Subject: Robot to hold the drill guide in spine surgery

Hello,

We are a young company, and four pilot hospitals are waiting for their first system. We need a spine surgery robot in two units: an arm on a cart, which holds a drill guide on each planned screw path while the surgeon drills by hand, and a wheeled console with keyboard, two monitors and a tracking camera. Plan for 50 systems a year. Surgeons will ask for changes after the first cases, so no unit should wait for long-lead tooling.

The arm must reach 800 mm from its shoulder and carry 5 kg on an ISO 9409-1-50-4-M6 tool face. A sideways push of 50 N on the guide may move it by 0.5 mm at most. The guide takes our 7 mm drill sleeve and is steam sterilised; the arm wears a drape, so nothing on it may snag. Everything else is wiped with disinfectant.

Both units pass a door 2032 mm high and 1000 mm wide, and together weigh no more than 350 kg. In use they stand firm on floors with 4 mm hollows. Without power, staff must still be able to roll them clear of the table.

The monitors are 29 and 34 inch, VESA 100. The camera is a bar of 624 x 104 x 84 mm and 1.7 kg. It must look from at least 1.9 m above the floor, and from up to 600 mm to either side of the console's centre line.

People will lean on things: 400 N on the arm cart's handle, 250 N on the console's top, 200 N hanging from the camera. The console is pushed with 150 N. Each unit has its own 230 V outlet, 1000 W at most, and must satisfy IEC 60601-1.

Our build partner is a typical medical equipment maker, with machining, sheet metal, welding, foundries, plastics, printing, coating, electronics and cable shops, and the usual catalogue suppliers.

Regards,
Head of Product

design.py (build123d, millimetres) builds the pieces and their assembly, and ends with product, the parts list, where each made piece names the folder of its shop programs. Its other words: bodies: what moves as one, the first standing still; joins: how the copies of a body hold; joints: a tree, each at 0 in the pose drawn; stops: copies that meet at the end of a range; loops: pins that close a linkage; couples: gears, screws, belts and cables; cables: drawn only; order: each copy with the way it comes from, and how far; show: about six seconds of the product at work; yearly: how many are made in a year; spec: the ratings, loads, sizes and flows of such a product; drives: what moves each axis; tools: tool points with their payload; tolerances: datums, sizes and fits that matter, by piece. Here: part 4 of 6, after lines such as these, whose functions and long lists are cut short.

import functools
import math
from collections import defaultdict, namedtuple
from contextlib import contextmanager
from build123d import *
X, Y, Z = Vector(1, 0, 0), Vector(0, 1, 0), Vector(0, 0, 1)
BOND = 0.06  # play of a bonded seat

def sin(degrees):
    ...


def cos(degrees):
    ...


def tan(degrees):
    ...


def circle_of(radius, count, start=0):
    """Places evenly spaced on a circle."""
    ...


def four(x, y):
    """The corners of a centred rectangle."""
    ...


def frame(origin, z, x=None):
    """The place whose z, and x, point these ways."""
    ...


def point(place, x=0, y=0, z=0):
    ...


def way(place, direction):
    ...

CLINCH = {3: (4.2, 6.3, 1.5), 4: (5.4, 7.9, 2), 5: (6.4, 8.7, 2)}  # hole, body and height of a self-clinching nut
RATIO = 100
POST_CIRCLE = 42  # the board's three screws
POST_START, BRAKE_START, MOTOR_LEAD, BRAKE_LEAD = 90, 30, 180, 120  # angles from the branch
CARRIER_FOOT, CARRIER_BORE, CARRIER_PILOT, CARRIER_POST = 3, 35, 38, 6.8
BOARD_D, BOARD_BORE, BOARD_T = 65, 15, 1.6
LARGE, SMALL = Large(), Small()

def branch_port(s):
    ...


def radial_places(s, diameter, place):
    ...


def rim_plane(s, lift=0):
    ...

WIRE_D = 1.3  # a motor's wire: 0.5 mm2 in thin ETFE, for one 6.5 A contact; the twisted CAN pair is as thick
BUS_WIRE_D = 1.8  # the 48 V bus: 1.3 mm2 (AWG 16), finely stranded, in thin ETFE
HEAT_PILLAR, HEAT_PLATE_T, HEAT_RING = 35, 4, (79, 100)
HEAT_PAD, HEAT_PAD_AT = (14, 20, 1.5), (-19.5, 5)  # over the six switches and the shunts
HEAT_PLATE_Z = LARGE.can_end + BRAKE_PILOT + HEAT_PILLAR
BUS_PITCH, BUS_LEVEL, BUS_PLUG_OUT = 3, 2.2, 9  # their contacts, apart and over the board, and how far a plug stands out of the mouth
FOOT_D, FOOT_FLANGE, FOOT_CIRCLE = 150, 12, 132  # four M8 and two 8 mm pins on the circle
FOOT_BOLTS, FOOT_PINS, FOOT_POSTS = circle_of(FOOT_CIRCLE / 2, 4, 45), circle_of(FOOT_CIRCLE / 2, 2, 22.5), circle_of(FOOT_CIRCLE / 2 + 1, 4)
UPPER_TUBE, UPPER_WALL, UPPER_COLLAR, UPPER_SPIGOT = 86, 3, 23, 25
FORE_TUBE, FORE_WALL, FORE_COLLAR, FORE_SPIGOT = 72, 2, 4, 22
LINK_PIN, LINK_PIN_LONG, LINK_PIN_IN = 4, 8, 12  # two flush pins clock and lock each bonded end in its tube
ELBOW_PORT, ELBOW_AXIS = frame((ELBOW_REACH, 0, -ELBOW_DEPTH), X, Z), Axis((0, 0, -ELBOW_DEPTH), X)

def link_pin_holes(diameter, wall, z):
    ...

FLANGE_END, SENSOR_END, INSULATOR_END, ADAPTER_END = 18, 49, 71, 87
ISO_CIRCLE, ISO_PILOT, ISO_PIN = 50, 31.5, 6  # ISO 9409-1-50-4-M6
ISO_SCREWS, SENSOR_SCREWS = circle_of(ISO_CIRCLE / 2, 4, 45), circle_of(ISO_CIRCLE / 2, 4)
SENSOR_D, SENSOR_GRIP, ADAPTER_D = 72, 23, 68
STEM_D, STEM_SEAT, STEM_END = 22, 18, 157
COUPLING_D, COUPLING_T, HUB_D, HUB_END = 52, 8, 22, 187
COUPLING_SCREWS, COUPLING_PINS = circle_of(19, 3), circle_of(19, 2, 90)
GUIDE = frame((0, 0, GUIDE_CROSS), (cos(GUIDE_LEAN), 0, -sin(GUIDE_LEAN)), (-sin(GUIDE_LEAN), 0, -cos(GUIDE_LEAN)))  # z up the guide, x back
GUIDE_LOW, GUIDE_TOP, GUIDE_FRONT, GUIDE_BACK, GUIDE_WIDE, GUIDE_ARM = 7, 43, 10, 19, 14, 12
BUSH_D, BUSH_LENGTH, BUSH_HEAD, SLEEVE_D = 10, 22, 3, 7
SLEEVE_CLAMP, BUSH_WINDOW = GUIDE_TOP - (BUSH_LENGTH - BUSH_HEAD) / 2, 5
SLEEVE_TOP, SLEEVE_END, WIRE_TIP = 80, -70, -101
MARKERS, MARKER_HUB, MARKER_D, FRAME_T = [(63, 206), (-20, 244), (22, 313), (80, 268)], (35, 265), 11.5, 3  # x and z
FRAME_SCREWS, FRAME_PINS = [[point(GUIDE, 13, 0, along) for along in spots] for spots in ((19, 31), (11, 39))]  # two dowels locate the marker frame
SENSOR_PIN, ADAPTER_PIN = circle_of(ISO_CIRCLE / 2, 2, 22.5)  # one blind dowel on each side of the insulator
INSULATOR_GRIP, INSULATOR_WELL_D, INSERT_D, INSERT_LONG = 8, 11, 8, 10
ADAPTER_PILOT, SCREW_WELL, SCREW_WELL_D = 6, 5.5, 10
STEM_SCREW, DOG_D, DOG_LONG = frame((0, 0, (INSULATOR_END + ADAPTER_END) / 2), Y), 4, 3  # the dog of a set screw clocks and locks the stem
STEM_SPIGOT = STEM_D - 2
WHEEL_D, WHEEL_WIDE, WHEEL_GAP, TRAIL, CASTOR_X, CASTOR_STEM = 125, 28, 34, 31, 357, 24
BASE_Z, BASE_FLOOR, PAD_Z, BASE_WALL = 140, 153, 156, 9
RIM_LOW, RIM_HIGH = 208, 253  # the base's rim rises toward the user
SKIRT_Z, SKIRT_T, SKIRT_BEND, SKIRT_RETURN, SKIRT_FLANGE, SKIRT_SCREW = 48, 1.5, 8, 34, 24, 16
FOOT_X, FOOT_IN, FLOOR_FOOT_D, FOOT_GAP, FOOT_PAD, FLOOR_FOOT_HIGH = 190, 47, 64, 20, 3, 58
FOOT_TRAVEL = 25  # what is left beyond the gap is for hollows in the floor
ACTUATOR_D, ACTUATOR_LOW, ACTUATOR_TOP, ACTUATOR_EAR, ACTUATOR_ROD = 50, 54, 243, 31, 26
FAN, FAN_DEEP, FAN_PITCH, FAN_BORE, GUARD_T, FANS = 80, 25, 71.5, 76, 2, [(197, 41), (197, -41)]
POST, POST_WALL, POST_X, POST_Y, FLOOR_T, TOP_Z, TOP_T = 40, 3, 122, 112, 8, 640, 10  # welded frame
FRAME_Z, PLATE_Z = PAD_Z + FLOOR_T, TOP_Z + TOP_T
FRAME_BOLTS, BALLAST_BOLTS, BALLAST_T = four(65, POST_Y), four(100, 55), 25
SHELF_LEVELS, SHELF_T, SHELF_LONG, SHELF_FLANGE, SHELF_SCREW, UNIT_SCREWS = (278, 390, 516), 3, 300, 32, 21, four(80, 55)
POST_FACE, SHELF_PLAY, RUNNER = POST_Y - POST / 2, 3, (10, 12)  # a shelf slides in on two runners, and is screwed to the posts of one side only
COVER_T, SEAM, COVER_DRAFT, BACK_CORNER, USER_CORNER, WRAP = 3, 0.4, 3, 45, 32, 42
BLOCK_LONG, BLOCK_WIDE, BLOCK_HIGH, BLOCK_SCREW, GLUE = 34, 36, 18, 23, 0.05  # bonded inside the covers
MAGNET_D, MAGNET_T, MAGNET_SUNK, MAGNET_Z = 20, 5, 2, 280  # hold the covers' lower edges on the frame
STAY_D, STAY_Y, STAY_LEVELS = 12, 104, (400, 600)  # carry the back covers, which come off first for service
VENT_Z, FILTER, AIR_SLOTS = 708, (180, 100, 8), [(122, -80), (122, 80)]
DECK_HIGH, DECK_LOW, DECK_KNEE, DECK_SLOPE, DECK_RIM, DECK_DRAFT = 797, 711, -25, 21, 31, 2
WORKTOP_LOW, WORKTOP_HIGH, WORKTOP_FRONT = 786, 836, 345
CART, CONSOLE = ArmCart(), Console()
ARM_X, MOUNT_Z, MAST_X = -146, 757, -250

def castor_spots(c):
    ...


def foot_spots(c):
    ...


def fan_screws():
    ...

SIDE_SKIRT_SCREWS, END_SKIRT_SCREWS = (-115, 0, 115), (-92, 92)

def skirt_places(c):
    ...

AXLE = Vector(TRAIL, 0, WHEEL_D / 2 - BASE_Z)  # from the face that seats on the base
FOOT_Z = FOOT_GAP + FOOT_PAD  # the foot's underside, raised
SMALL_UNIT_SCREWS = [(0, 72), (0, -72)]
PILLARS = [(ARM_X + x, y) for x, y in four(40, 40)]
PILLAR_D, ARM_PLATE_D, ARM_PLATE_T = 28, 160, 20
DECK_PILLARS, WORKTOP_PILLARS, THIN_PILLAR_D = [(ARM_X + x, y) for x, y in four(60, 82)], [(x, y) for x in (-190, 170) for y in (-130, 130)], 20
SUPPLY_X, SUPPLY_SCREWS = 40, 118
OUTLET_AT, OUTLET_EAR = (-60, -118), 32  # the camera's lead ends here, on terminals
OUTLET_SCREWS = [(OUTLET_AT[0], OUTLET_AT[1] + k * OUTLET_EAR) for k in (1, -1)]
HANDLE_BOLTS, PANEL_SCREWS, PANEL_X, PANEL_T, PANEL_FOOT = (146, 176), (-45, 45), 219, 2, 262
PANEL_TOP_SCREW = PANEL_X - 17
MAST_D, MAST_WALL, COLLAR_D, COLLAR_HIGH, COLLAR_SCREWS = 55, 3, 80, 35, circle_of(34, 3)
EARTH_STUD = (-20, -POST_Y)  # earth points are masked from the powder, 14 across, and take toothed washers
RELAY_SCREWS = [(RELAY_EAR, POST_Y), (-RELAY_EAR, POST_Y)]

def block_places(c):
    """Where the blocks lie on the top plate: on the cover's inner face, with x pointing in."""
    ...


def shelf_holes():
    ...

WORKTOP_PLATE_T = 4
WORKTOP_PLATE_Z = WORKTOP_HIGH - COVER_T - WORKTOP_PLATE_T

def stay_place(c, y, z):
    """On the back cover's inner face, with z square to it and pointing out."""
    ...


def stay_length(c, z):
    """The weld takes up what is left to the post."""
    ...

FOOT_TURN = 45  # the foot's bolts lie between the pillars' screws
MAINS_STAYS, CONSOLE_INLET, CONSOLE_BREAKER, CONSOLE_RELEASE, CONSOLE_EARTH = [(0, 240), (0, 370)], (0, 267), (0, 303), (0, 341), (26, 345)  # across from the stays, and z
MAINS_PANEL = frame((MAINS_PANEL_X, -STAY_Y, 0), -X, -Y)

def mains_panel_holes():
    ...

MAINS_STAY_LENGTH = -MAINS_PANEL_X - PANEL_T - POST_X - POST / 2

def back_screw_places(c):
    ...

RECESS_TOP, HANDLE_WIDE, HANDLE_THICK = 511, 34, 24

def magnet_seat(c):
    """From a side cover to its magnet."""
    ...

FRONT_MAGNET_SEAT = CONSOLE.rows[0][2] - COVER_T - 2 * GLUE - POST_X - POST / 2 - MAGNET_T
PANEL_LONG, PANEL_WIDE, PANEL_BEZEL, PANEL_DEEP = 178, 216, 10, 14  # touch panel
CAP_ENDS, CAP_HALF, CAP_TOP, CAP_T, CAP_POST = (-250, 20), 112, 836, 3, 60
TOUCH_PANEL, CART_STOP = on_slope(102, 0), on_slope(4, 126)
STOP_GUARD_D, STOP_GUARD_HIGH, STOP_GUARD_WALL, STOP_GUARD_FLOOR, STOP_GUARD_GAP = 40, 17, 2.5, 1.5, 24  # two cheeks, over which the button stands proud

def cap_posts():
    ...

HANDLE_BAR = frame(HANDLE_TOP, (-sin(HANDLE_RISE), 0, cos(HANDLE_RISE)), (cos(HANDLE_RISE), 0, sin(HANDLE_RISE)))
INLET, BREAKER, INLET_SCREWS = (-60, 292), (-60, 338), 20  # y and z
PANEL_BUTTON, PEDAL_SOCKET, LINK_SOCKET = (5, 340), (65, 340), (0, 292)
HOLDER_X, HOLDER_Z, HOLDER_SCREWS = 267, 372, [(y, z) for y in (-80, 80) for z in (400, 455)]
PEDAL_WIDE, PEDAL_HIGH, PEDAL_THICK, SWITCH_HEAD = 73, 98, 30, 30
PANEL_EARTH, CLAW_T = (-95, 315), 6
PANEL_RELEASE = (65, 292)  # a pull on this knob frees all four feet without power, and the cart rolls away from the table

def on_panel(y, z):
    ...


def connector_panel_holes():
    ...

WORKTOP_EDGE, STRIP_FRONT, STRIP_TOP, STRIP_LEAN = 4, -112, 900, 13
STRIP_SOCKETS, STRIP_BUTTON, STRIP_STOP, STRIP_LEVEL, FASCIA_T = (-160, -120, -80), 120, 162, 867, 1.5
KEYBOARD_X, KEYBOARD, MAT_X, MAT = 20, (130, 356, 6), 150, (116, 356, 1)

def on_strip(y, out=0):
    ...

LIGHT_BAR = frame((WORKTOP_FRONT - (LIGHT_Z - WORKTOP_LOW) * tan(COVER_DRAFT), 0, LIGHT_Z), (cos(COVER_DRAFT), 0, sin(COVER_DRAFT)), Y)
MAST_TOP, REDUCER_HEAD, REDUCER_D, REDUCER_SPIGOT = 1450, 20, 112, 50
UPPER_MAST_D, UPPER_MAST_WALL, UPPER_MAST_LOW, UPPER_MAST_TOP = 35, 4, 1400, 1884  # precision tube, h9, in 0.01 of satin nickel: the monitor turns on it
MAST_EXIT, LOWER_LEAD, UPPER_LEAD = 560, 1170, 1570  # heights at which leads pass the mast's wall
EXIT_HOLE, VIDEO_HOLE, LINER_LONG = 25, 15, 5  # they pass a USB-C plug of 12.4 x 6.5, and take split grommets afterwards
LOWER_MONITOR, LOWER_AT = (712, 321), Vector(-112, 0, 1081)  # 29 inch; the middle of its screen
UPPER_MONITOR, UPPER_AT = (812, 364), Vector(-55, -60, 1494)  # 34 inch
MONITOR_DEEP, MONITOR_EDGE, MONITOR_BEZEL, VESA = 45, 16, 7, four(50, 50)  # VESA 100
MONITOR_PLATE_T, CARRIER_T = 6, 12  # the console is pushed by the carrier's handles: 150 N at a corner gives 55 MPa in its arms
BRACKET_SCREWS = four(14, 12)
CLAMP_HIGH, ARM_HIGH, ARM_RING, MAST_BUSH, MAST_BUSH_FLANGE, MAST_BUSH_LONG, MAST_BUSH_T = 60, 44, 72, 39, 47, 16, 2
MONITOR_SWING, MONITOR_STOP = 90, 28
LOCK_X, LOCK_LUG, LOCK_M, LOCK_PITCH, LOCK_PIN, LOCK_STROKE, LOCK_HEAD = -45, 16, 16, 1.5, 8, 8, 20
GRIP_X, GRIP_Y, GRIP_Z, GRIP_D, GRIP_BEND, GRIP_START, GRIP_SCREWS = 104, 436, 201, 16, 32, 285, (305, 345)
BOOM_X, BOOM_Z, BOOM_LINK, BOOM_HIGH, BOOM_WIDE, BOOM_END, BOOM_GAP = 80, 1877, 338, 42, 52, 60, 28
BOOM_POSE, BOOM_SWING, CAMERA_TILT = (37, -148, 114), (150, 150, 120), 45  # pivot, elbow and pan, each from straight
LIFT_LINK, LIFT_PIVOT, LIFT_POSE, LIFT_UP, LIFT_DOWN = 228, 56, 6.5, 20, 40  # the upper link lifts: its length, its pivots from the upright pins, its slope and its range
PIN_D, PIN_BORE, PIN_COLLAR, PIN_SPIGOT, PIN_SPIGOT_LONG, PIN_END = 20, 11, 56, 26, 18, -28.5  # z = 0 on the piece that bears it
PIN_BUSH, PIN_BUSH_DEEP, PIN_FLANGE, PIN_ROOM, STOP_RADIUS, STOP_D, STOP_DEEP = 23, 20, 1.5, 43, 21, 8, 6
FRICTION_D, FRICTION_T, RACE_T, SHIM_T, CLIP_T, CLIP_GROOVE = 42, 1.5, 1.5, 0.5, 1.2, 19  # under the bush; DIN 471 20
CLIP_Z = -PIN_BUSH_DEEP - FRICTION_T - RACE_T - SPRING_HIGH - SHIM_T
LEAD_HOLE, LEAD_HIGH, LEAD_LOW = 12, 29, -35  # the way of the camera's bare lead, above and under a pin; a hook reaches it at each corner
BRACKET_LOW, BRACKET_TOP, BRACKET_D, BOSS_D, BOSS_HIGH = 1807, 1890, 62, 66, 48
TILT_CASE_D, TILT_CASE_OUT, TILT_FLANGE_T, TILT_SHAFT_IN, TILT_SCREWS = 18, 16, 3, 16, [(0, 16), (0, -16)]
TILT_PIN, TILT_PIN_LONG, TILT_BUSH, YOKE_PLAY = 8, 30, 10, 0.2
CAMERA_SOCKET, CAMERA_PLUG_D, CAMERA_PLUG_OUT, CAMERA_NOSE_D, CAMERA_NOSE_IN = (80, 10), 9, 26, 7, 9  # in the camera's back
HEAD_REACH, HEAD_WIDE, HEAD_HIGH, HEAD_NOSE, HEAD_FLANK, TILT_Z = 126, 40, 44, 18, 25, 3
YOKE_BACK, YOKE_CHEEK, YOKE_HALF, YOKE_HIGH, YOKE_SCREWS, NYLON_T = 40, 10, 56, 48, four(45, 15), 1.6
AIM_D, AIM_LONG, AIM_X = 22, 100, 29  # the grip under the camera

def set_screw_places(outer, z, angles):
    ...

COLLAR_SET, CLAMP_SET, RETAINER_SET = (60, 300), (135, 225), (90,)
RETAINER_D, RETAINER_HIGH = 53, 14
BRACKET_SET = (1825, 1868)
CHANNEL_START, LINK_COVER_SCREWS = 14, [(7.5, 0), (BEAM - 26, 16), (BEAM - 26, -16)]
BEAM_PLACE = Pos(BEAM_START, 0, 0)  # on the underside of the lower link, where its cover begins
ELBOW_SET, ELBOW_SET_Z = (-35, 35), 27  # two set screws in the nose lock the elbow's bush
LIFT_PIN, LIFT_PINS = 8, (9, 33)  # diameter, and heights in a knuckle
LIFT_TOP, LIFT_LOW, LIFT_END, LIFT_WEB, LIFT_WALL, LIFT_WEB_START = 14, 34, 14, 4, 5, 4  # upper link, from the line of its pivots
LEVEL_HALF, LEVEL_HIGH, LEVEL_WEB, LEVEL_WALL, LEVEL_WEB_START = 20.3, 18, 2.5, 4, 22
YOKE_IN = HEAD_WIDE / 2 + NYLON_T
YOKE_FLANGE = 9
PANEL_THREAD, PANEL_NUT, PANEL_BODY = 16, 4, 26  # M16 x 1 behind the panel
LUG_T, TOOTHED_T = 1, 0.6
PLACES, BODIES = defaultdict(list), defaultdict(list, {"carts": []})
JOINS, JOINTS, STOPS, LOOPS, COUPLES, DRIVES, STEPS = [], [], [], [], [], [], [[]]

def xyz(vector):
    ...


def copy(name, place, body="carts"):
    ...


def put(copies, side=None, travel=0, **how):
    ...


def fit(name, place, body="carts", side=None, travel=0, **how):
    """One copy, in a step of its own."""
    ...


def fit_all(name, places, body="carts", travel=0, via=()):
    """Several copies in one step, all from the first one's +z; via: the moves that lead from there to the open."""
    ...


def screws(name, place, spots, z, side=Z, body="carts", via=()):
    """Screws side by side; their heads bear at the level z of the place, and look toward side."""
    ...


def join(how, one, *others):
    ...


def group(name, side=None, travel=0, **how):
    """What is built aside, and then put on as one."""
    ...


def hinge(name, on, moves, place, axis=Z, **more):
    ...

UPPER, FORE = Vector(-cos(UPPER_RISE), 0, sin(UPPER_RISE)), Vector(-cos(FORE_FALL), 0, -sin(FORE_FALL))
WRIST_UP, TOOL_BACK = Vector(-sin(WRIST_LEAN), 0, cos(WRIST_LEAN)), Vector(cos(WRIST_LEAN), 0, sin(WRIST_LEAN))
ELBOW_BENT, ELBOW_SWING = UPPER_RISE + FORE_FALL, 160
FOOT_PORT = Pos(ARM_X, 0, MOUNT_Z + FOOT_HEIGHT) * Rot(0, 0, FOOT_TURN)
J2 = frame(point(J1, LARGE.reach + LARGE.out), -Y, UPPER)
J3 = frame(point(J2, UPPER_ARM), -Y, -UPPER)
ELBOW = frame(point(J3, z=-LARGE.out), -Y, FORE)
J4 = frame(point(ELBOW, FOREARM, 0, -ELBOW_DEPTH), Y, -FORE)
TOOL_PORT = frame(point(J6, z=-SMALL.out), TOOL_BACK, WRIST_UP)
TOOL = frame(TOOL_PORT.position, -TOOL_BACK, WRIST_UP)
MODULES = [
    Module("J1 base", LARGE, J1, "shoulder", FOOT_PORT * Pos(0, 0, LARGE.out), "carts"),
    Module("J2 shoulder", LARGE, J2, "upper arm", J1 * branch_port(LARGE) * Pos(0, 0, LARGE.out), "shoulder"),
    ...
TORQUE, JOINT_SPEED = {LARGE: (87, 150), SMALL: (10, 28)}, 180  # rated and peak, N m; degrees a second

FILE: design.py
def build_joint(m):
    s, case, housed, turned, spinning = m.size, m.case, m.housed, m.turned, f"{m.name[:2]} rotor"
    up, kind = way(case, Z), s.name
    with group(f"{m.name} drive"):
        gear = put([copy(f"{kind} reducer case", case, housed), copy(f"{kind} reducer output", m.out, turned), copy(f"{kind} reducer input", case, spinning)])
        with group(f"{m.name} rotor", up, 20):
            shaft = fit(f"{kind} rotor shaft", case, spinning)
            magnets = fit(f"{kind} motor rotor", case, spinning, up, 70)
        screws(f"Cap screw M{s.input_m}x{s.input_screw}", case, circle_of(s.input_circle / 2, 6), s.hub_end, body=spinning)
        rings = put([copy(f"{kind} bearing inner ring", case * Pos(0, 0, s.room_end), spinning), copy(f"{kind} bearing outer ring", case * Pos(0, 0, s.room_end), housed)], up, 40)
        fit(f"{kind} bearing spring", case * Pos(0, 0, s.room_end + s.bearing[2]), housed, up, 40)
        with group(f"{m.name} stator", up, 110):
            can = fit(f"{kind} stator housing", case, housed)
            stack = put([copy(f"{kind} stator stack", case, housed), copy(f"{kind} stator winding", case * Pos(0, 0, s.stack_end), housed),
                         copy(f"{kind} stator winding", case * Pos(0, 0, s.stack_start) * Rot(180, 0, 0), housed)], -up, 70)[0]
        put([copy(f"{kind} brake", case, housed), copy(f"{kind} brake disc", case, spinning)], up, 30)
        ring = fit(f"{kind} motor encoder ring", case, spinning, up, 10)
        bush = fit(f"{kind} tube bush", case, spinning, up, 20)
    casting = fit(f"{kind} housing", case, housed, up, 150)
    screws(f"Cap screw M{s.gear_m}x{s.gear_screw}", case, circle_of(s.gear_circle / 2, s.gear_count), s.seat - s.gear_flange, -Z, housed)
    join("press", fit(f"{kind} slide ring", case, housed, -up, 12), casting, fit(f"{kind} lip seal", case, housed, -up, 12))
    with group(f"{m.name} output", -up, 140):
        flange = fit("Wrist output flange" if m is MODULES[3] else f"{kind} output flange", m.out * Pos(0, 0, -s.out), turned)
        join("press", flange, fit("Dowel 3x10", m.out * Pos(*s.pin_spot, -s.out - s.web), turned, up, 12))  # down to a flat anvil in the flange's recess
        tube = fit(f"{kind} cable tube", m.out, turned, up, 12)
    screws(f"Cap screw M{s.gear_m}x{s.flange_screw}", m.out, circle_of(s.output_circle / 2, s.gear_count), -s.out - s.web, -Z, turned)
    join("glue", flange, tube, fit("Wire grommet", m.out * frame((0, 0, -s.out - s.web), -Z, X), turned, -up, 40))
    join("press", tube, fit(f"{kind} output encoder ring", m.out, turned, up, 30))
    carrier = fit(f"{kind} board carrier", case, housed, up, 40)
    screws(f"Cap screw M{s.brake_m}x{s.brake_screw}", case, circle_of(s.brake_circle / 2, 3, BRAKE_START), s.brake_end + CARRIER_FOOT, body=housed)
    join("glue", carrier, fit(f"{kind} encoder reader", case, housed, up, 40))
    join("press", fit("Drive board", case * Pos(0, 0, s.board), housed, up, 30), fit("Board grommet", case * Pos(0, 0, s.board), housed, up, 20))
    if s is LARGE:
        screws("Cap screw M3x6", case, circle_of(POST_CIRCLE / 2, 3, POST_START), s.board + BOARD_T, body=housed)
        fit_all(f"Standoff M3x{HEAT_PILLAR}", [case * Pos(x, y, HEAT_PLATE_Z - HEAT_PILLAR) for x, y in circle_of(s.cap_circle / 2, 3, POST_START)], housed, HEAT_PILLAR + 20)
        with group(f"{m.name} heat plate", up, 20):
            join("glue", fit("Heat plate", case * Pos(0, 0, HEAT_PLATE_Z), housed), fit("Heat pad", case * Pos(*HEAT_PAD_AT, HEAT_PLATE_Z), housed, -up, 5))
    fit_all(f"Standoff M3x{s.cap_post}", [case * Pos(x, y, s.cap_inside - s.cap_post) for x, y in circle_of(s.cap_circle / 2, 3, POST_START)], housed, s.cap_post + 10)
    join("glue", casting, fit(f"{kind} cap gasket", case * Location(rim_plane(s)), housed, up, 45))
    fit(f"{kind} cap", case, housed, up, 45)
    screws("Button screw M3x8", case, circle_of(s.cap_circle / 2, 3, POST_START), s.top, body=housed)
    join("glue", shaft, magnets)
    join("glue", can, stack, rings[1])  # the outer ring sets under the spring's preload
    join("press", shaft, rings[0], ring, bush)

    inboard = m in MODULES[:2]  # these two carry their housings on their outputs
    swing = [-ELBOW_SWING - ELBOW_BENT, ELBOW_SWING - ELBOW_BENT] if m is MODULES[2] else [-360, 360]
    hinge(m.name, *((turned, housed) if inboard else (housed, turned)), case, range=swing)
    hinge(f"{m.name[:2]} motor", housed, spinning, case, -Z if inboard else Z)
    COUPLES.append({"follows": f"{m.name[:2]} motor", "drive": m.name, "ratio": -RATIO, "between": [gear[2], gear[1]], "unit": True})
    DRIVES.append({"joint": m.name, "by": [stack, magnets], "rated": TORQUE[s][0], "peak": TORQUE[s][1], "speed": JOINT_SPEED, "brake": True})


def connect(s, port, body, piece):
    """The radial screws of a connection, and the band that is stretched over them."""
    for at, along in radial_places(s, s.band_seat, port):
        fit_all(f"Sunk screw M{s.radial_m}x{s.radial_length}", [frame(at, -along)], body, s.radial_length + 2)
    join("press", piece, fit(f"{s.name} band", port, body, in_place="threaded"))  # it is stretched on over the link


def last(name):
    return f"{name}-{len(PLACES[name])}"


def link_tube(name, start, end, collar, diameter, body):
    along = way(start, Z)
    with group(f"{name} link", along, 30):
        tube = fit(f"{name} tube", start * Pos(0, 0, collar), body)
        for place in (start, end):
            spigot = fit(f"{name} tube end", place, body, way(place, -Z), 30)
            join("glue", tube, spigot)
            for hole in link_pin_holes(diameter, 0, collar + LINK_PIN_IN):
                join("press", *fit_all(f"Dowel {LINK_PIN}x{LINK_PIN_LONG}", [place * frame(hole.at + hole.along * LINK_PIN_LONG, -hole.along)], body, 10), tube, spigot)


def build_arm():
    """Limb by limb on the bench, so that a driver reaches every radial screw; then on to the foot."""
    def add_joint(number, side=None, travel=0):
        m = MODULES[number - 1]
        with group(m.name, side, travel):
            build_joint(m)
        return m.size, m.case * branch_port(m.size), m.housed, last(f"{m.size.name} housing")

    with group("arm", Z, 30):
        shoulder = add_joint(2)
        link_tube("Upper arm", J2 * branch_port(LARGE), J3 * branch_port(LARGE), UPPER_COLLAR, UPPER_TUBE, "upper arm")
        connect(*shoulder)
        connect(*add_joint(3, UPPER, 30))
        with group("forearm", Y, 30):
            elbow = fit("Elbow", ELBOW, "forearm")
            link_tube("Forearm", ELBOW * ELBOW_PORT, J4 * branch_port(SMALL), FORE_COLLAR, FORE_TUBE, "forearm")
            connect(SMALL, ELBOW * ELBOW_PORT, "forearm", elbow)
            connect(*add_joint(4, FORE, 30))
            with group("wrist", -Y, 30):
                wrist = add_joint(5)
                connect(*add_joint(6, WRIST_UP, 30))
                connect(SMALL, TOOL_PORT, "tool", fit("Tool flange", TOOL_PORT, "tool", -TOOL_BACK, 20))
            connect(*wrist)
        connect(LARGE, ELBOW, "forearm", elbow)
        connect(*add_joint(1, Y, 30))
    connect(LARGE, FOOT_PORT, "carts", last("Arm foot"))


SLEEVE_SCREW = 8


def build_tool():
    out, guide_up = way(TOOL, Z), way(TOOL * GUIDE, Z)
    join("press", last("Tool flange"), *fit_all("Dowel 6x14", [TOOL * Pos(ISO_CIRCLE / 2, 0, FLANGE_END - 8)], "tool", 12))
    fit("Force sensor", TOOL, "tool", out, 12)
    screws("Cap screw M6x30", TOOL, ISO_SCREWS, FLANGE_END + SENSOR_GRIP, body="tool")
    join("press", last("Force sensor"), *fit_all("Dowel 4x12", [TOOL * Pos(*SENSOR_PIN, SENSOR_END - 6)], "tool", 10))
    with group("insulator", out, 10):
        insulator = fit("Insulator", TOOL, "tool")
        join("press", insulator, *fit_all("Compression sleeve", [TOOL * Pos(x, y, SENSOR_END) for x, y in SENSOR_SCREWS], "tool", INSULATOR_END - SENSOR_END + 2))
    screws("Cap screw M6x16", TOOL, SENSOR_SCREWS, SENSOR_END + INSULATOR_GRIP, body="tool")
    fit_all("Threaded insert", [TOOL * Pos(x, y, INSULATOR_END) for x, y in ISO_SCREWS], "tool", INSERT_LONG + 2)
    with group("adapter", out, 10):
        adapter = fit("Tool adapter", TOOL, "tool")
        join("press", adapter, fit("Dowel 4x12", TOOL * Pos(*ADAPTER_PIN, INSULATOR_END - 6), "tool", -out, 14))
    screws("Cap screw M5x20", TOOL, ISO_SCREWS, ADAPTER_END - SCREW_WELL, body="tool")
    stem = fit("Guide stem", TOOL, "tool", out, STEM_SEAT + 4)
    screws("Set screw M6x25", TOOL * STEM_SCREW, [(0, 0)], (STEM_SPIGOT - BOND) / 2 - DOG_LONG + 25, body="tool")
    join("glue", stem, adapter)
    join("press", stem, *fit_all("Dowel 4x12", [TOOL * Pos(x, y, STEM_END - COUPLING_T) for x, y in COUPLING_PINS], "tool", 10))
    with group("guide", out, 12):
        coupling = fit("Sterile coupling", TOOL, "tool")
        arm = fit("Guide arm", TOOL, "tool", out, 5)
        join("weld", arm, coupling)
        join("press", arm, fit("Guide bush", TOOL * GUIDE * Pos(0, 0, GUIDE_TOP), "tool", guide_up, BUSH_LENGTH + 3))
        flat = TOOL * frame((0, -GUIDE_WIDE / 2, 0), -Y, X)
        star = fit("Marker frame", flat, "tool", way(flat, Z), 5)
        for pin in fit_all("Dowel 3x8", [flat * Pos(p.X, p.Z, FRAME_T - 8) for p in FRAME_PINS], "tool", 10):
            join("press", pin, arm, star)
        screws("Cap screw M3x8", flat, [(p.X, p.Z) for p in FRAME_SCREWS], FRAME_T, body="tool")
        fit_all("Marker", [flat * Pos(x, z, FRAME_T) for x, z in MARKERS], "tool", 6)
    for x, y in COUPLING_SCREWS:
        screws("Thumb screw M5x16", TOOL, [(x, y)], STEM_END + COUPLING_T, body="tool", via=[way(TOOL, (4 * x, 4 * y, 0))])
    fit("Drill sleeve", TOOL * GUIDE, "tool", guide_up, GUIDE_TOP - WIRE_TIP + 10)
    screws(f"Thumb screw M4x{SLEEVE_SCREW}", TOOL * GUIDE * frame((0, 0, SLEEVE_CLAMP), -X), [(0, 0)], SLEEVE_D / 2 - 0.01 + SLEEVE_SCREW, body="tool")


# ---- The carts

FOOT_PUSH, FOOT_SPEED = (1500, 2000), 5  # rated and peak, N; mm a second
HERE = Location()


def build_chassis(c):
    at, name = c.place, c.name.lower()
    fit(f"{c.name} base", at, side=Z, travel=10 * (c is CONSOLE))
    for k in (1, 2):
        fit("Ballast", at * Pos(0, 0, BASE_Z - k * BALLAST_T), side=-Z, travel=10)
    screws("Cap screw M10x65", at, BALLAST_BOLTS, BASE_Z - 2 * BALLAST_T, -Z)
    for kind, places, xs in zip(("side", "end"), skirt_places(c), (SIDE_SKIRT_SCREWS, END_SKIRT_SCREWS)):
        for place in places:
            fit(f"{c.name} {kind} skirt", at * place, side=-Z, travel=10)
            screws("Cap screw M4x8", at * place, [(x, SKIRT_SCREW) for x in xs], BASE_Z - SKIRT_T, -Z)
    for k, (x, y) in enumerate(foot_spots(c), 1):
        spot, foot = at * Pos(x, y), f"{name} foot {k}"
        unit = put([copy("Actuator case", spot), copy("Actuator rod", spot, foot)], Z, 220)
        screws("Cap screw M6x20", spot, [(ACTUATOR_EAR, 0), (-ACTUATOR_EAR, 0)], PAD_Z + 8)
        with group(foot, -Z, 45):
            join("glue", fit("Floor foot", spot * Pos(0, 0, FOOT_Z), foot), fit("Foot pad", spot * Pos(0, 0, FOOT_GAP), foot, -Z, 5))
        JOINTS.append({"name": f"{foot} lift", "type": "slide", "on": "carts", "moves": foot, "at": xyz(point(spot, z=FOOT_Z)), "axis": [0, 0, -1], "range": [0, FOOT_TRAVEL]})
        DRIVES.append({"joint": f"{foot} lift", "by": unit, "rated": FOOT_PUSH[0], "peak": FOOT_PUSH[1], "speed": FOOT_SPEED, "brake": True})  # its screw locks itself
    for k, (x, y) in enumerate(castor_spots(c), 1):
        spot, hood, wheels = at * Pos(x, y, BASE_Z), f"{name} castor {k}", f"{name} wheels {k}"
        axle = spot * frame(AXLE, Y)
        tyres = [copy("Castor tyre", axle * Pos(0, 0, z), wheels) for z in (WHEEL_GAP / 2, 1.5 - WHEEL_GAP / 2 - WHEEL_WIDE)]
        put([copy("Castor stem", spot), copy("Castor hood", spot, hood), copy("Castor wheels", axle, wheels), *tyres], -Z, CASTOR_STEM + 4)
        hinge(f"{hood} swivel", "carts", hood, spot)
        hinge(f"{wheels} roll", hood, wheels, axle)
    for piece, z in (("Fan guard", PAD_Z), ("Fan", PAD_Z + GUARD_T)):
        fit_all(piece, [at * Pos(x, y, z) for x, y in FANS], travel=110)
    screws("Cap screw M4x35", at, fan_screws(), PAD_Z + GUARD_T + FAN_DEEP)


def clinch_nuts(sheet, place, holes):
    sizes = {hole: m for m, (hole, _, _) in CLINCH.items()}
    for hole in holes:
        join("press", sheet, *fit_all(f"Clinch nut M{sizes[hole.d]}", [place * frame(hole.at, -hole.along)], travel=4))


def build_frame(c):
    at, aside = c.place, way(c.place, Y * 300)
    over_rim = [Z * 110, aside * 1.5]
    with group(f"{c.name} frame", Z, 110):
        floor = fit("Floor plate", at * Pos(0, 0, PAD_Z))
        posts = fit_all("Frame post", [at * Pos(x, y, FRAME_Z) * Rot(0, 0, 180 * (y < 0)) for x, y in four(POST_X, POST_Y)], travel=10)
        join("weld", floor, *posts)
        top = fit(f"{c.name} top plate", at * Pos(0, 0, TOP_Z), side=Z, travel=10)
        join("weld", top, *posts)
        for z, stay in zip(STAY_LEVELS, ("Cart lower stay", "Cart upper stay") if c is CART else ("Console stay",) * 2):
            for post, y in ((posts[1], STAY_Y), (posts[2], -STAY_Y)):
                join("weld", post, *fit_all(stay, [at * stay_place(c, y, z) * Pos(0, 0, -stay_length(c, z))], travel=10))
        if c is CONSOLE:
            join("weld", posts[2], *fit_all("Panel stay", [at * MAINS_PANEL * Pos(u, v, -PANEL_T - MAINS_STAY_LENGTH) for u, v in MAINS_STAYS], travel=10))
        for z in SHELF_LEVELS:
            for side, pair_of_posts in ((1, posts[:2]), (-1, posts[2:])):
                place = at * Pos(0, side * (POST_FACE - RUNNER[0] / 2), z - SHELF_FLANGE - RUNNER[1] / 2)
                join("weld", fit("Shelf runner", place, path=[xyz(way(at, Y * -side * 30)), xyz(way(at, X * -480))]), *pair_of_posts)
        join("glue", top, fit(f"{c.name} edge trim", at * Pos(0, 0, TOP_Z), side=Z, travel=15))
        if c is CART:
            fit_all("Arm pillar", [at * Pos(x, y, PLATE_Z) for x, y in PILLARS], travel=10)
            screws("Cap screw M10x25", at, PILLARS, TOP_Z, -Z, via=[way(at, X * -300)])
            fit_all("Deck pillar", [at * Pos(x, y, PLATE_Z) for x, y in DECK_PILLARS], travel=10)
            screws("Cap screw M8x20", at, DECK_PILLARS, TOP_Z, -Z, via=[aside * 2])
    screws("Cap screw M10x20", at, FRAME_BOLTS, FRAME_Z, via=over_rim)
    fit_all("Foot driver", [at * Pos(0, 0, FRAME_Z)], travel=10, via=over_rim)
    screws("Cap screw M5x10", at, SMALL_UNIT_SCREWS, FRAME_Z + 2, via=over_rim)
    fit_all("Stop relay", [at * Pos(0, POST_Y, FRAME_Z) * Rot(0, 0, 90)], travel=10, via=over_rim)
    screws("Cap screw M5x8", at, RELAY_SCREWS, FRAME_Z + 2, via=over_rim)
    for part, z in (("Toothed washer", FRAME_Z), ("Earth lug", FRAME_Z + TOOTHED_T)):
        fit_all(part, [at * Pos(*EARTH_STUD, z)], travel=5, via=over_rim)
    screws("Cap screw M5x8", at, [EARTH_STUD], FRAME_Z + TOOTHED_T + LUG_T, via=over_rim)
    for z, unit in zip(SHELF_LEVELS, ("Isolating transformer", "Backup supply", "Robot controller" if c is CART else "Computer")):
        shelf, from_the_front = at * Pos(0, SHELF_PLAY / 2, z), c is CONSOLE and z > SHELF_LEVELS[0]  # the console's battery and computer come out clear of the mast
        with group(f"{c.name} {unit.lower()}", way(at, X if from_the_front else -X), 480):
            clinch_nuts(fit("Shelf", shelf), shelf, shelf_holes())
            fit(unit, shelf, side=Z, travel=10)
            screws("Cap screw M5x10", shelf, UNIT_SCREWS, -SHELF_T, -Z)
        fit_all("Cap screw M5x10", [at * frame((x, POST_FACE + POST_WALL, z - SHELF_SCREW), Y) for x in (POST_X, -POST_X)], travel=POST + 12)
    fit("Power supply" if c is CART else "Network switch", at * Pos(SUPPLY_X, 0, PLATE_Z), side=Z, travel=10)
    screws("Cap screw M5x10", at * Pos(SUPPLY_X, 0), [(0, SUPPLY_SCREWS), (0, -SUPPLY_SCREWS)] if c is CART else SMALL_UNIT_SCREWS, PLATE_Z + 2)


def block_screws(c, blocks, via=()):
    fit_all("Cap screw M5x16", [c.place * place * Pos(BLOCK_SCREW, 0, 8) for place in blocks], travel=18, via=via)


def frame_posts():
    """Those of the cart in hand."""
    return [f"Frame post-{len(PLACES['Frame post']) - k}" for k in (3, 2, 1, 0)]


def magnet_catch(name, place, seat, cover, post):
    inward = way(place, Z)
    holder = fit(name, place, side=inward, travel=60)
    magnet = fit("Magnet", place * Pos(0, 0, seat), side=inward, travel=10)
    join("glue", holder, cover, magnet)
    join("magnet", magnet, post)


def hang_end_cover(c):
    """At the user's end, screwed to the top plate. The console's also has two magnets, and draws straight off under the worktop once the side covers are off."""
    at, blocks, (name, block) = c.place, block_places(c)[2], ("rear", "Cart rear block") if c is CART else ("front", "Console front block")
    with group(f"{c.name} {name} cover", path=[xyz(Z * 16)] * (c is CART) + [xyz(way(at, X * 130))]):
        cover = fit(f"{c.name} {name} cover", at)
        join("glue", cover, *put([copy(block, at * place) for place in blocks], way(at, -X), 60))
        if c is CONSOLE:
            for y, post in zip((POST_Y, -POST_Y), frame_posts()[::3]):
                magnet_catch("Front magnet post", at * frame((POST_X + POST / 2 + MAGNET_T + FRONT_MAGNET_SEAT, y, MAGNET_Z), -X), FRONT_MAGNET_SEAT, cover, post)
    block_screws(c, blocks)


def hang_side_covers(c):
    """Each slides straight on: its magnets take the posts, and two screws, reached from the open back, hold its blocks."""
    at = c.place
    for name, side, blocks, posts in zip(("left", "right"), (-1, 1), block_places(c), (frame_posts()[:1:-1], frame_posts()[:2])):
        inward = way(at, Y * -side)
        with group(f"{c.name} {name} cover", -inward, 90):
            cover = fit(f"{c.name} {name} cover", at)
            join("glue", cover, *put([copy("Cover block", at * place) for place in blocks], inward, 60))
            for x, post in zip((POST_X, -POST_X), posts):
                magnet_catch(f"{c.name} magnet post", at * frame((x, side * (c.half - COVER_T - GLUE), MAGNET_Z), Y * -side), magnet_seat(c), cover, post)
        block_screws(c, blocks, via=[way(at, X * -480)] * (c is CONSOLE))


def hang_back_cover(c):
    """The last to go on and the first to come off."""
    at, name = c.place, "Cart front cover" if c is CART else "Console rear cover"
    with group(name, way(at, -X), 110):
        join("glue", fit(name, at), fit("Air filter", at * stay_place(c, 0, VENT_Z), side=way(at, X), travel=90))
    for place in back_screw_places(c):
        fit_all("Button screw M5x12", [at * place], travel=14)

def panel_mount(name, place, wall):
    """A button or socket, with its ring nut behind the wall."""
    fit(name, place, side=way(place, Z), travel=PANEL_BODY + 4)
    fit("Ring nut", place * Pos(0, 0, -wall), side=way(place, -Z), travel=PANEL_BODY)


def mains_parts(face, inlet, breaker, release, earth):
    """What the steel panels of both carts carry. face: of the panel, with y up."""
    stud, ears = face * Pos(earth), [(INLET_SCREWS, 0), (-INLET_SCREWS, 0)]
    fit_all("Toothed washer", [stud], travel=12)
    fit_all("Button screw M5x12", [stud * Pos(0, 0, TOOTHED_T)], travel=14)
    for part, depth in (("Toothed washer", 0), ("Earth lug", TOOTHED_T), ("Nut M5", TOOTHED_T + LUG_T)):
        fit_all(part, [stud * frame((0, 0, -PANEL_T - depth), -Z, -Y)], travel=12)
    for name, spot in (("Mains inlet", inlet), ("Circuit breaker", breaker)):
        fit_all(name, [face * Pos(spot)], travel=PANEL_BODY + 4)
        screws("Button screw M3x8", face * Pos(spot), ears, 3)
    panel_mount("Release knob", face * Pos(release), PANEL_T)


def build_arm_cart():
    build_chassis(CART)
    build_frame(CART)
    with group("connector panel", X, 90):
        panel = fit("Connector panel", HERE)
        join("weld", panel, fit("Recess roof", Pos(0, 0, RECESS_TOP), side=X, travel=40))
        clinch_nuts(panel, HERE, connector_panel_holes())
        mains_parts(on_panel(0, 0), INLET, BREAKER, PANEL_RELEASE, PANEL_EARTH)
        panel_mount("Power button", on_panel(*PANEL_BUTTON), PANEL_T)
        for spot in (LINK_SOCKET, PEDAL_SOCKET):
            panel_mount("Panel socket", on_panel(*spot), PANEL_T)
        socket = last("Panel socket")
        holder = fit("Pedal holder", HERE, side=X, travel=10)
        screws("Cap screw M4x12", on_panel(0, 0), HOLDER_SCREWS, 7)
    screws("Cap screw M4x8", HERE, [(PANEL_FOOT, y) for y in PANEL_SCREWS], RIM_HIGH + PANEL_T)
    screws("Cap screw M4x14", HERE, [(PANEL_TOP_SCREW, y) for y in PANEL_SCREWS], PLATE_Z)
    hang_side_covers(CART)
    hang_end_cover(CART)
    switch = put([copy("Foot switch", HERE), *[copy(f"{colour} pedal", Pos(0, k * PEDAL_WIDE)) for colour, k in (("Amber", -1), ("Blue", 0), ("Black", 1))]], path=[[0, 0, 84], [60, 0, 0]])
    join("rests", switch[0], holder)
    join("press", socket, fit("Pedal plug", on_panel(*PEDAL_SOCKET), side=X, travel=90))
    with group("handle", Z, 40):
        join("weld", fit("Handle stem", HERE), fit("Handle bar", HANDLE_BAR, side=way(HANDLE_BAR, X), travel=30))
    screws("Cap screw M10x35", HERE, [(x, 0) for x in HANDLE_BOLTS], PLATE_Z + HANDLE_THICK)
    mount = Pos(ARM_X, 0) * Rot(0, 0, FOOT_TURN)
    seat = fit("Arm plate", Pos(ARM_X, 0, MOUNT_Z - ARM_PLATE_T), side=Z, travel=10)
    screws("Sunk screw M8x35", HERE, PILLARS, MOUNT_Z)
    join("press", seat, *fit_all("Dowel 8x20", [mount * Pos(x, y, MOUNT_Z - 12) for x, y in FOOT_PINS], travel=15))
    foot = fit("Arm foot", FOOT_PORT, side=Z, travel=15)
    screws("Cap screw M8x30", mount, FOOT_BOLTS, MOUNT_Z + FOOT_FLANGE)
    fit_all(f"Standoff M4x{CAP_POST}", [mount * Pos(x, y, MOUNT_Z + FOOT_FLANGE) for x, y in FOOT_POSTS], travel=10)
    with group("deck", Z, 200):
        join("glue", fit("Deck", HERE), fit("Touch panel", TOUCH_PANEL, side=way(TOUCH_PANEL, Z), travel=PANEL_DEEP + 4), fit("Deck collar", Pos(ARM_X, 0, DECK_HIGH), side=Z, travel=10))
        fit("Stop guard", CART_STOP, side=way(CART_STOP, Z), travel=10)
        panel_mount("Stop button", CART_STOP * Pos(0, 0, STOP_GUARD_FLOOR), COVER_T + STOP_GUARD_FLOOR)
    screws("Button screw M5x12", HERE, DECK_PILLARS, DECK_HIGH)
    fit("Top cap", HERE, side=Z, travel=90)
    screws("Sunk screw M4x12", HERE, cap_posts(), CAP_TOP)
    join("press", foot, fit("Blue ring", Pos(ARM_X, 0, CAP_TOP), side=Z, travel=25))
    hang_back_cover(CART)


def set_screws(place, outer, inner, z, angles, m=8, length=12, body="carts", via=()):
    for at, along in set_screw_places(inner + 2 * length, z, angles):
        fit_all(f"Set screw M{m}x{length}", [place * frame(at, -along)], body, length + (outer - inner) / 2, via)


def hang_monitor(size, at, carrier, thickness, screw, body):
    """Returns the place of the plate that carries it."""
    back = CONSOLE.place * frame((at.X - MONITOR_DEEP - thickness, at.Y, at.Z), X, Y)
    fit(carrier, back, body, way(back, Z), 10)
    screws(screw, back, BRACKET_SCREWS, thickness, body=body)
    join("glue", *put([copy(f"{size} {part}", back * Pos(0, 0, thickness), body) for part in ("monitor", "screen")], way(back, Z), 20))
    screws(f"Cap screw M4x{thickness + 8}", back, VESA, 0, -Z, body)
    return back


def boom_swivel(name, bearer, seat, angle, swing, on, moves, piece, spring="Boom spring washer"):
    """A hollow pin in a plain bush; a spring draws it down and presses the friction washer. seat: on the bearer's face. Returns the piece that it carries."""
    pin_place = seat * Rot(0, 0, angle)
    join("press", bearer, fit("Boom bush", seat, on, Z, PIN_BUSH_DEEP + 5))
    with group(name, Z, 35):
        carried = fit(piece, pin_place * Pos(0, 0, BOOM_GAP), moves)
        pin = fit("Boom pin", pin_place, moves, -Z, PIN_SPIGOT_LONG + 4)
        stop = fit("Long stop pin", pin_place * Pos(STOP_RADIUS, 0, 1 - STOP_DEEP), moves, -Z, 42)
    friction = fit("Friction washer", pin_place * Pos(0, 0, -PIN_BUSH_DEEP - FRICTION_T), moves, -Z, 40)
    for part, z in (("Spring race", -PIN_BUSH_DEEP - FRICTION_T - RACE_T), (spring, CLIP_Z + SHIM_T), ("Shim", CLIP_Z)):
        fit(part, pin_place * Pos(0, 0, z), moves, -Z, 40)
    join("glue", pin, carried, stop)
    join("snap", pin, fit("Circlip", pin_place * Pos(0, 0, CLIP_Z - CLIP_T) * Rot(0, 0, 90), moves, -Z, 40))  # its ends lie clear of the slot
    ends = [-swing - angle, swing - angle]
    hinge(name, on, moves, seat, range=ends, holds_by=[friction, bearer])
    STOPS.extend({"joint": name, "at": end, "between": [stop, bearer]} for end in ends)
    return carried


def push_in(name, host, place, body="carts", via=()):
    """A rubber grommet or plug."""
    join("press", host, *fit_all(name, [place], body, 10, via))


MAST = CONSOLE.place * Pos(MAST_X, 0)
LOWER_LINK = MAST * Pos(BOOM_X, 0, BOOM_Z + BOOM_GAP) * Rot(0, 0, BOOM_POSE[0])
ELBOW_KNUCKLE = LOWER_LINK * Pos(BOOM_LINK, 0, BOOM_HIGH + BOOM_GAP) * Rot(0, 0, BOOM_POSE[1])
LEVEL_LINK, UPPER_LINK = [ELBOW_KNUCKLE * Pos(LIFT_PIVOT, 0, z) * Rot(0, -LIFT_POSE, 0) for z in LIFT_PINS]
CAMERA_KNUCKLE = ELBOW_KNUCKLE * Pos(2 * LIFT_PIVOT + LIFT_LINK * cos(LIFT_POSE), 0, LIFT_LINK * sin(LIFT_POSE))
HEAD = CAMERA_KNUCKLE * Pos(0, 0, BOOM_HIGH + BOOM_GAP) * Rot(0, 0, BOOM_POSE[2])
YOKE = HEAD * Pos(HEAD_REACH, 0, TILT_Z)
CAMERA = YOKE * frame((YOKE_BACK, 0, 0), X, Y)
MAST_SPRING = 1.5  # working height of the monitor swivel's wave washer


def build_lift(near):
    """The lifting arm, on the elbow's knuckle. Returns the camera's."""
    across, ends = way(UPPER_LINK, Y), (0, LIFT_LINK)
    low, high = LEVEL_LINK.position, point(UPPER_LINK, LIFT_LINK)

    def pin(name, length, link, x, host, body):
        join("press", host, fit(name, link * frame((x, -length / 2, 0), Y), body, across, BOOM_WIDE + 5))

    with group("level link", -Z, 25):
        level = fit("Level link", LEVEL_LINK, "level link")
        for k in (1, -1):
            join("press", level, *fit_all("Level bush", [LEVEL_LINK * frame((x, k * (LEVEL_HALF - LEVEL_WALL), 0), k * Y) for x in ends], "level link", 6))
    along = (high - low).normalized()
    spring = put([copy("Gas spring rod", frame(low, along, across.cross(along)), "gas spring rod"), copy("Gas spring tube", frame(high, -along, across.cross(along)), "gas spring tube")], Z, 60)
    pin("Level pin", 40, LEVEL_LINK, 0, near, "elbow knuckle")
    far = fit("Camera knuckle", CAMERA_KNUCKLE, "camera knuckle", way(CAMERA_KNUCKLE, X), 50)
    pin("Level pin", 40, LEVEL_LINK, LIFT_LINK, far, "camera knuckle")
    with group("upper link", Z, 60):
        link = fit("Upper boom link", UPPER_LINK, "upper boom")
        for k in (1, -1):
            join("press", link, *fit_all("Lift bush", [UPPER_LINK * frame((x, k * (BOOM_WIDE / 2 - LIFT_WALL), 0), -k * Y) for x in ends], "upper boom", 7, via=[Z * -60]))
    pin("Lift pin", 50, UPPER_LINK, 0, near, "elbow knuckle")
    pin("Lift pin", 50, UPPER_LINK, LIFT_LINK, far, "camera knuckle")

    swing = [-LIFT_DOWN - LIFT_POSE, LIFT_UP - LIFT_POSE]
    hinge("boom lift", "elbow knuckle", "upper boom", UPPER_LINK, -Y, range=swing, holds_by=spring, after={"boom elbow": -BOOM_POSE[1], "camera pan": -BOOM_POSE[2]})  # folded, it would meet the lower link
    STOPS.extend({"joint": "boom lift", "at": end, "between": [link, stop]} for end, stop in zip(swing, (near, far)))
    hinge("level link pivot", "elbow knuckle", "level link", LEVEL_LINK, -Y)
    hinge("camera knuckle pivot", "level link", "camera knuckle", LEVEL_LINK * Pos(LIFT_LINK, 0), -Y)
    hinge("gas spring pivot", "elbow knuckle", "gas spring rod", LEVEL_LINK, -Y)
    JOINTS.append({"name": "gas spring stroke", "type": "slide", "on": "gas spring rod", "moves": "gas spring tube", "at": xyz((low + high) / 2), "axis": xyz(along)})
    LOOPS.extend({"between": [body, "camera knuckle"], "at": xyz(high), "axis": xyz(across)} for body in ("upper boom", "gas spring tube"))
    return far


def build_console():
    at = CONSOLE.place
    build_chassis(CONSOLE)
    build_frame(CONSOLE)
    over_rim = [Z * 90, way(at, X * -200)]
    for z in (PAD_Z, PLATE_Z):
        fit_all("Mast collar", [MAST * Pos(0, 0, z)], travel=10, via=over_rim)
        screws("Cap screw M6x45", MAST, COLLAR_SCREWS, z + COLLAR_HIGH, via=over_rim)
    mast = fit("Mast", MAST, side=Z, travel=PLATE_Z)
    for z in (PAD_Z, PLATE_Z):
        set_screws(MAST, COLLAR_D, MAST_D, z + COLLAR_HIGH / 2, COLLAR_SET, via=over_rim)
    push_in("Large grommet", mast, MAST * frame((MAST_D / 2, 0, MAST_EXIT), X), via=[way(at, Y * 300)])
    fit("Lead outlet", at * Pos(*OUTLET_AT, PLATE_Z), side=Z, travel=10)
    screws("Cap screw M5x10", at, OUTLET_SCREWS, PLATE_Z + 2)
    face = at * MAINS_PANEL
    with group("mains panel", way(face, Z), 40):
        clinch_nuts(fit("Mains panel", face), face, mains_panel_holes())
        mains_parts(face, CONSOLE_INLET, CONSOLE_BREAKER, CONSOLE_RELEASE, CONSOLE_EARTH)
    screws("Button screw M5x12", face, MAINS_STAYS, 0)
    hang_end_cover(CONSOLE)
    with group("worktop", Z, MAST_TOP - PLATE_Z + 10):
        bearer = fit("Worktop plate", at * Pos(0, 0, WORKTOP_PLATE_Z))
        put([copy("Worktop pillar", at * Pos(x, y, PLATE_Z)) for x, y in WORKTOP_PILLARS], -Z, 10)
        screws("Sunk screw M5x12", at, WORKTOP_PILLARS, WORKTOP_PLATE_Z + WORKTOP_PLATE_T)
        worktop = fit("Worktop", at, side=Z, travel=55)
        join("glue", worktop, bearer, fit("Worktop floor", at, side=-Z, travel=10), fit("Light bar", at * LIGHT_BAR, side=way(at * LIGHT_BAR, Z), travel=5))
    screws("Cap screw M8x20", at, WORKTOP_PILLARS, TOP_Z, -Z, via=[way(at, Y * 600)])
    hang_side_covers(CONSOLE)
    hang_back_cover(CONSOLE)
    with group("button strip", Z, MAST_TOP - WORKTOP_HIGH + 10):
        strip = fit("Button strip", at)
        fit("Strip fascia", at * on_strip(0), side=way(at * on_strip(0), Z), travel=5)
        for name, y in (*(("Panel socket", y) for y in STRIP_SOCKETS), ("Power button", STRIP_BUTTON), ("Stop button", STRIP_STOP)):
            panel_mount(name, at * on_strip(y, FASCIA_T), FASCIA_T + COVER_T)
    join("glue", worktop, strip, *[fit(name, at * Pos(x, 0, WORKTOP_HIGH), side=Z, travel=10) for name, x in (("Keyboard", KEYBOARD_X), ("Work mat", MAT_X))])
    join("glue", strip, fit("Mast seal", MAST * Pos(0, 0, STRIP_TOP), side=Z, travel=MAST_TOP - STRIP_TOP + 10))

    fit("Monitor clamp", MAST * Pos(0, 0, LOWER_AT.Z), side=Z, travel=MAST_TOP - LOWER_AT.Z + CLAMP_HIGH)
    set_screws(MAST, COLLAR_D, MAST_D, LOWER_AT.Z, CLAMP_SET)
    push_in("Grommet", mast, MAST * frame((MAST_D / 2, 0, LOWER_LEAD), X))
    hang_monitor("Lower", LOWER_AT, "Monitor plate", MONITOR_PLATE_T, "Sunk screw M6x16", "carts")
    reducer = fit("Mast reducer", MAST * Pos(0, 0, MAST_TOP), side=Z, travel=REDUCER_SPIGOT + 10)
    upper_mast = fit("Upper mast", MAST, side=Z, travel=REDUCER_SPIGOT + REDUCER_HEAD + 5)
    join("glue", reducer, mast, upper_mast)
    stop = fit("Short stop pin", MAST * Pos(MONITOR_STOP, 0, MAST_TOP + REDUCER_HEAD - 13), side=Z, travel=16)
    swivel, down_the_mast = MAST * Pos(0, 0, UPPER_AT.Z), UPPER_MAST_TOP - MAST_TOP
    with group("monitor arm", Z, down_the_mast):
        arm = fit("Monitor arm", swivel, "upper monitor")
        bushes = [fit("Mast bush", swivel * frame(side * ARM_HIGH / 2, side), "upper monitor", side, MAST_BUSH_LONG + 2) for side in (-Z, Z)]
    join("press", arm, *bushes)
    join("glue", reducer, stop)
    fit("Mast spring washer", swivel * Pos(0, 0, ARM_HIGH / 2 + MAST_BUSH_T), side=Z, travel=down_the_mast)
    collar = swivel * Pos(0, 0, ARM_HIGH / 2 + MAST_BUSH_T + MAST_SPRING)
    fit("Retaining collar", collar, side=Z, travel=down_the_mast)
    set_screws(collar, RETAINER_D, UPPER_MAST_D, RETAINER_HIGH / 2, RETAINER_SET, 6, 8)
    push_in("Grommet", upper_mast, MAST * frame((UPPER_MAST_D / 2, 0, UPPER_LEAD), X))
    seat = swivel * Pos(LOCK_X, 0, ARM_HIGH / 2)
    lock = put([copy("Plunger body", seat, "upper monitor"), copy("Plunger pin", seat, "monitor lock")], Z, ARM_HIGH + LOCK_STROKE + 4)
    hinge("monitor swivel", "carts", "upper monitor", swivel, range=[-MONITOR_SWING, MONITOR_SWING], holds_by=[bushes[0], reducer], after={"monitor lock": LOCK_STROKE})
    JOINTS.append({"name": "monitor lock", "type": "slide", "on": "upper monitor", "moves": "monitor lock", "at": xyz(seat.position), "axis": xyz(Z), "range": [0, LOCK_STROKE]})
    STOPS.extend({"joint": "monitor lock", "at": end, "between": lock} for end in (0, LOCK_STROKE))
    STOPS.extend({"joint": "monitor swivel", "at": end, "between": [arm, stop]} for end in (-MONITOR_SWING, MONITOR_SWING))
    carrier = hang_monitor("Upper", UPPER_AT, "Monitor carrier", CARRIER_T, "Sunk screw M6x25", "upper monitor")
    for k in (1, -1):
        fit("Side handle", carrier * frame((0, 0, CARRIER_T), k * Y, Z), "upper monitor", way(carrier, Z), 10)
        screws("Cap screw M4x20", carrier, [(k * u, v) for u in GRIP_SCREWS for v in (GRIP_Z, -GRIP_Z)], 0, -Z, "upper monitor")

    push_in("Cable liner", upper_mast, MAST * frame((UPPER_MAST_D / 2 - 1.2 - LINER_LONG, 0, BOOM_Z + LEAD_LOW), X))
    bearer = fit("Boom bracket", MAST, side=Z, travel=90)
    for z in BRACKET_SET:
        set_screws(MAST, BRACKET_D, UPPER_MAST_D, z, (180,))
    push_in("Hole plug", bearer, MAST * frame((BOOM_X + BOSS_D / 2, 0, BOOM_Z + LEAD_LOW), X))
    bearer = boom_swivel("boom pivot", bearer, MAST * Pos(BOOM_X, 0, BOOM_Z), BOOM_POSE[0], BOOM_SWING[0], "carts", "lower boom", "Lower boom link")
    near = boom_swivel("boom elbow", bearer, LOWER_LINK * Pos(BOOM_LINK, 0, BOOM_HIGH), BOOM_POSE[1], BOOM_SWING[1], "lower boom", "elbow knuckle", "Elbow knuckle")
    set_screws(LOWER_LINK * Pos(BOOM_LINK, 0), BOOM_END, PIN_BUSH, ELBOW_SET_Z, ELBOW_SET, 6, 16, "lower boom")
    fit("Link cover", LOWER_LINK * BEAM_PLACE, "lower boom", -Z, 5)
    screws("Button screw M3x6", LOWER_LINK * BEAM_PLACE, LINK_COVER_SCREWS, 0, -Z, "lower boom")
    for host, place, body in ((bearer, LOWER_LINK, "lower boom"), (near, ELBOW_KNUCKLE, "elbow knuckle")):
        push_in("Hole plug", host, place * frame((-BOOM_END / 2, 0, LEAD_HIGH), -X), body)
    bearer = boom_swivel("camera pan", build_lift(near), CAMERA_KNUCKLE * Pos(0, 0, BOOM_HIGH), BOOM_POSE[2], BOOM_SWING[2], "camera knuckle", "camera head", "Camera head", "Pan spring washer")
    push_in("Small grommet", bearer, HEAD * frame((0, HEAD_WIDE / 2, LEAD_HIGH), Y), "camera head")
    left, outer = YOKE * frame((0, 0, 0), Y), YOKE_IN + YOKE_CHEEK
    with group("camera", way(YOKE, X), 50):
        yoke = fit("Camera yoke", YOKE, "camera")
        join("press", yoke, *fit_all("Tilt bush", [left * Pos(0, 0, YOKE_IN)], "camera", YOKE_CHEEK + 2))
        put([copy("Camera body", CAMERA, "camera"), copy("Camera face", CAMERA, "camera"), *[copy("Camera window", CAMERA * Rot(0, 0, a), "camera") for a in (0, 180)]], way(YOKE, X), 10)
        screws("Cap screw M4x16", CAMERA, YOKE_SCREWS, -YOKE_FLANGE, -Z, "camera")
        fit("Camera grip", YOKE * Pos(AIM_X, 0, -YOKE_HIGH / 2), "camera", -Z, 10)
        screws("Cap screw M6x60", YOKE, [(AIM_X, 0)], YOKE_HIGH / 2, body="camera")
    put([copy("Nylon washer", left * Pos(0, 0, z), "camera") for z in (HEAD_WIDE / 2, -YOKE_IN)], Z, 60)
    pin = fit_all("Tilt pin", [left * Pos(0, 0, outer - TILT_PIN_LONG)], "camera head", TILT_PIN_LONG + 2)[0]
    cheek = YOKE * frame((0, -outer, 0), -Y, X)
    unit = put([copy("Torque hinge case", cheek, "camera"), copy("Torque hinge shaft", cheek, "camera head")], way(cheek, Z), YOKE_CHEEK + TILT_SHAFT_IN + 4)
    screws("Cap screw M4x12", cheek, TILT_SCREWS, TILT_FLANGE_T, body="camera")
    join("press", bearer, pin, unit[1])
    join("press", last("Camera body"), fit("Camera plug", CAMERA * Pos(CAMERA_SOCKET), "camera", way(CAMERA, -Z), CAMERA_NOSE_IN + 3))
    hinge("camera tilt", "camera head", "camera", left, range=[-CAMERA_TILT, CAMERA_TILT], holds_by=unit, after={"camera pan": -BOOM_POSE[2]})  # folded, the grip would meet the boom
    STOPS.extend({"joint": "camera tilt", "at": end, "between": [yoke, bearer]} for end in (-CAMERA_TILT, CAMERA_TILT))


build_arm_cart()
build_arm()
build_tool()
build_console()


# ======================================================================================================
# Wiring
# ======================================================================================================

CABLES = []
MAINS, EARTH, SIGNAL, LEAD_PAIR = (6, "black rubber"), (3, "#7fae2a plastic"), (4, "#6a6c72 plastic"), (3, "#6a6c72 plastic")
VIDEO, CAMERA_LEAD, ENCODER, BOWDEN = (6, "black rubber"), (4, "black rubber"), (1.6, "#6a6c72 plastic"), (3, "black plastic")
STOP_LEAD = (3.5, "#e0c020 plastic")  # four cores: two contacts of a stop button, each in a loop of its own
PHASE_COLOURS = ("#d9822b plastic", "#e0c020 plastic", "#7a4a2a plastic")  # U, V and W
BUS_COLOURS = ("#c0281e plastic", "#2f6fc0 plastic", "black plastic")  # +48 V, the CAN pair, 0 V


def run(kind, *corners):
    """A cable along straight lines from corner to corner, bent round at each; a corner is a body and a point."""
    d, colour = kind
    spots = [spot for _, spot in corners]
    ways, lengths = [(b - a).normalized() for a, b in zip(spots, spots[1:])], [(b - a).length for a, b in zip(spots, spots[1:])]
    wanted = [0, *(4 * d * tan(a.get_angle(b) / 2) for a, b in zip(ways, ways[1:])), 0]
    shares = [min(1, (length - 0.6) / (a + b + 1e-9)) for length, a, b in zip(lengths, wanted, wanted[1:])]
    backs = [want * min(shares[max(k - 1, 0):k + 1]) for k, want in enumerate(wanted)]
    stations = []
    for k, along in enumerate(ways):
        stations += [[corners[k][0], xyz(spots[k] + along * backs[k]), xyz(along)], [corners[k + 1][0], xyz(spots[k + 1] - along * backs[k + 1]), xyz(along)]]
    CABLES.append({"d": d, "finish": colour, "through": stations})


def on(place, body, *points):
    return [(body, point(place, *p)) for p in points]


def bus(*stretches):
    """The power pair and the CAN pair. A stretch is a place, its body, and corners: the place's x and z, where the wires lie
    side by side (on a joint's axis in a round bundle), or three points, one for each wire."""
    plus, can, minus = BUS_COLOURS
    apart = (BUS_WIRE_D + WIRE_D) / 2
    for k, kind in enumerate(((BUS_WIRE_D, minus), (WIRE_D, can), (BUS_WIRE_D, plus)), -1):
        u, v = (0, k * BUS_WIRE_D / 2) if k else (WIRE_D, 0)
        corners, across = [], way(stretches[0][0], Y)
        for place, body, points in stretches:
            side = 1 if way(place, Y).dot(across) > -0.01 else -1
            across = way(place, Y) * side
            corners += on(place, body, *(p[k + 1] if len(p) > 2 else (p[0], side * k * apart, p[1]) if p[0] else (side * u, side * v, p[1]) for p in points))
        run(kind, *corners)


def backward(stretch):
    return (*stretch[:2], stretch[2][::-1])


def at_the_plug(place, can):
    """The two power wires in line with their contacts, and the CAN pair at a point of its own."""
    return [point(place, y=-BUS_PITCH / 2), can, point(place, y=BUS_PITCH / 2)]
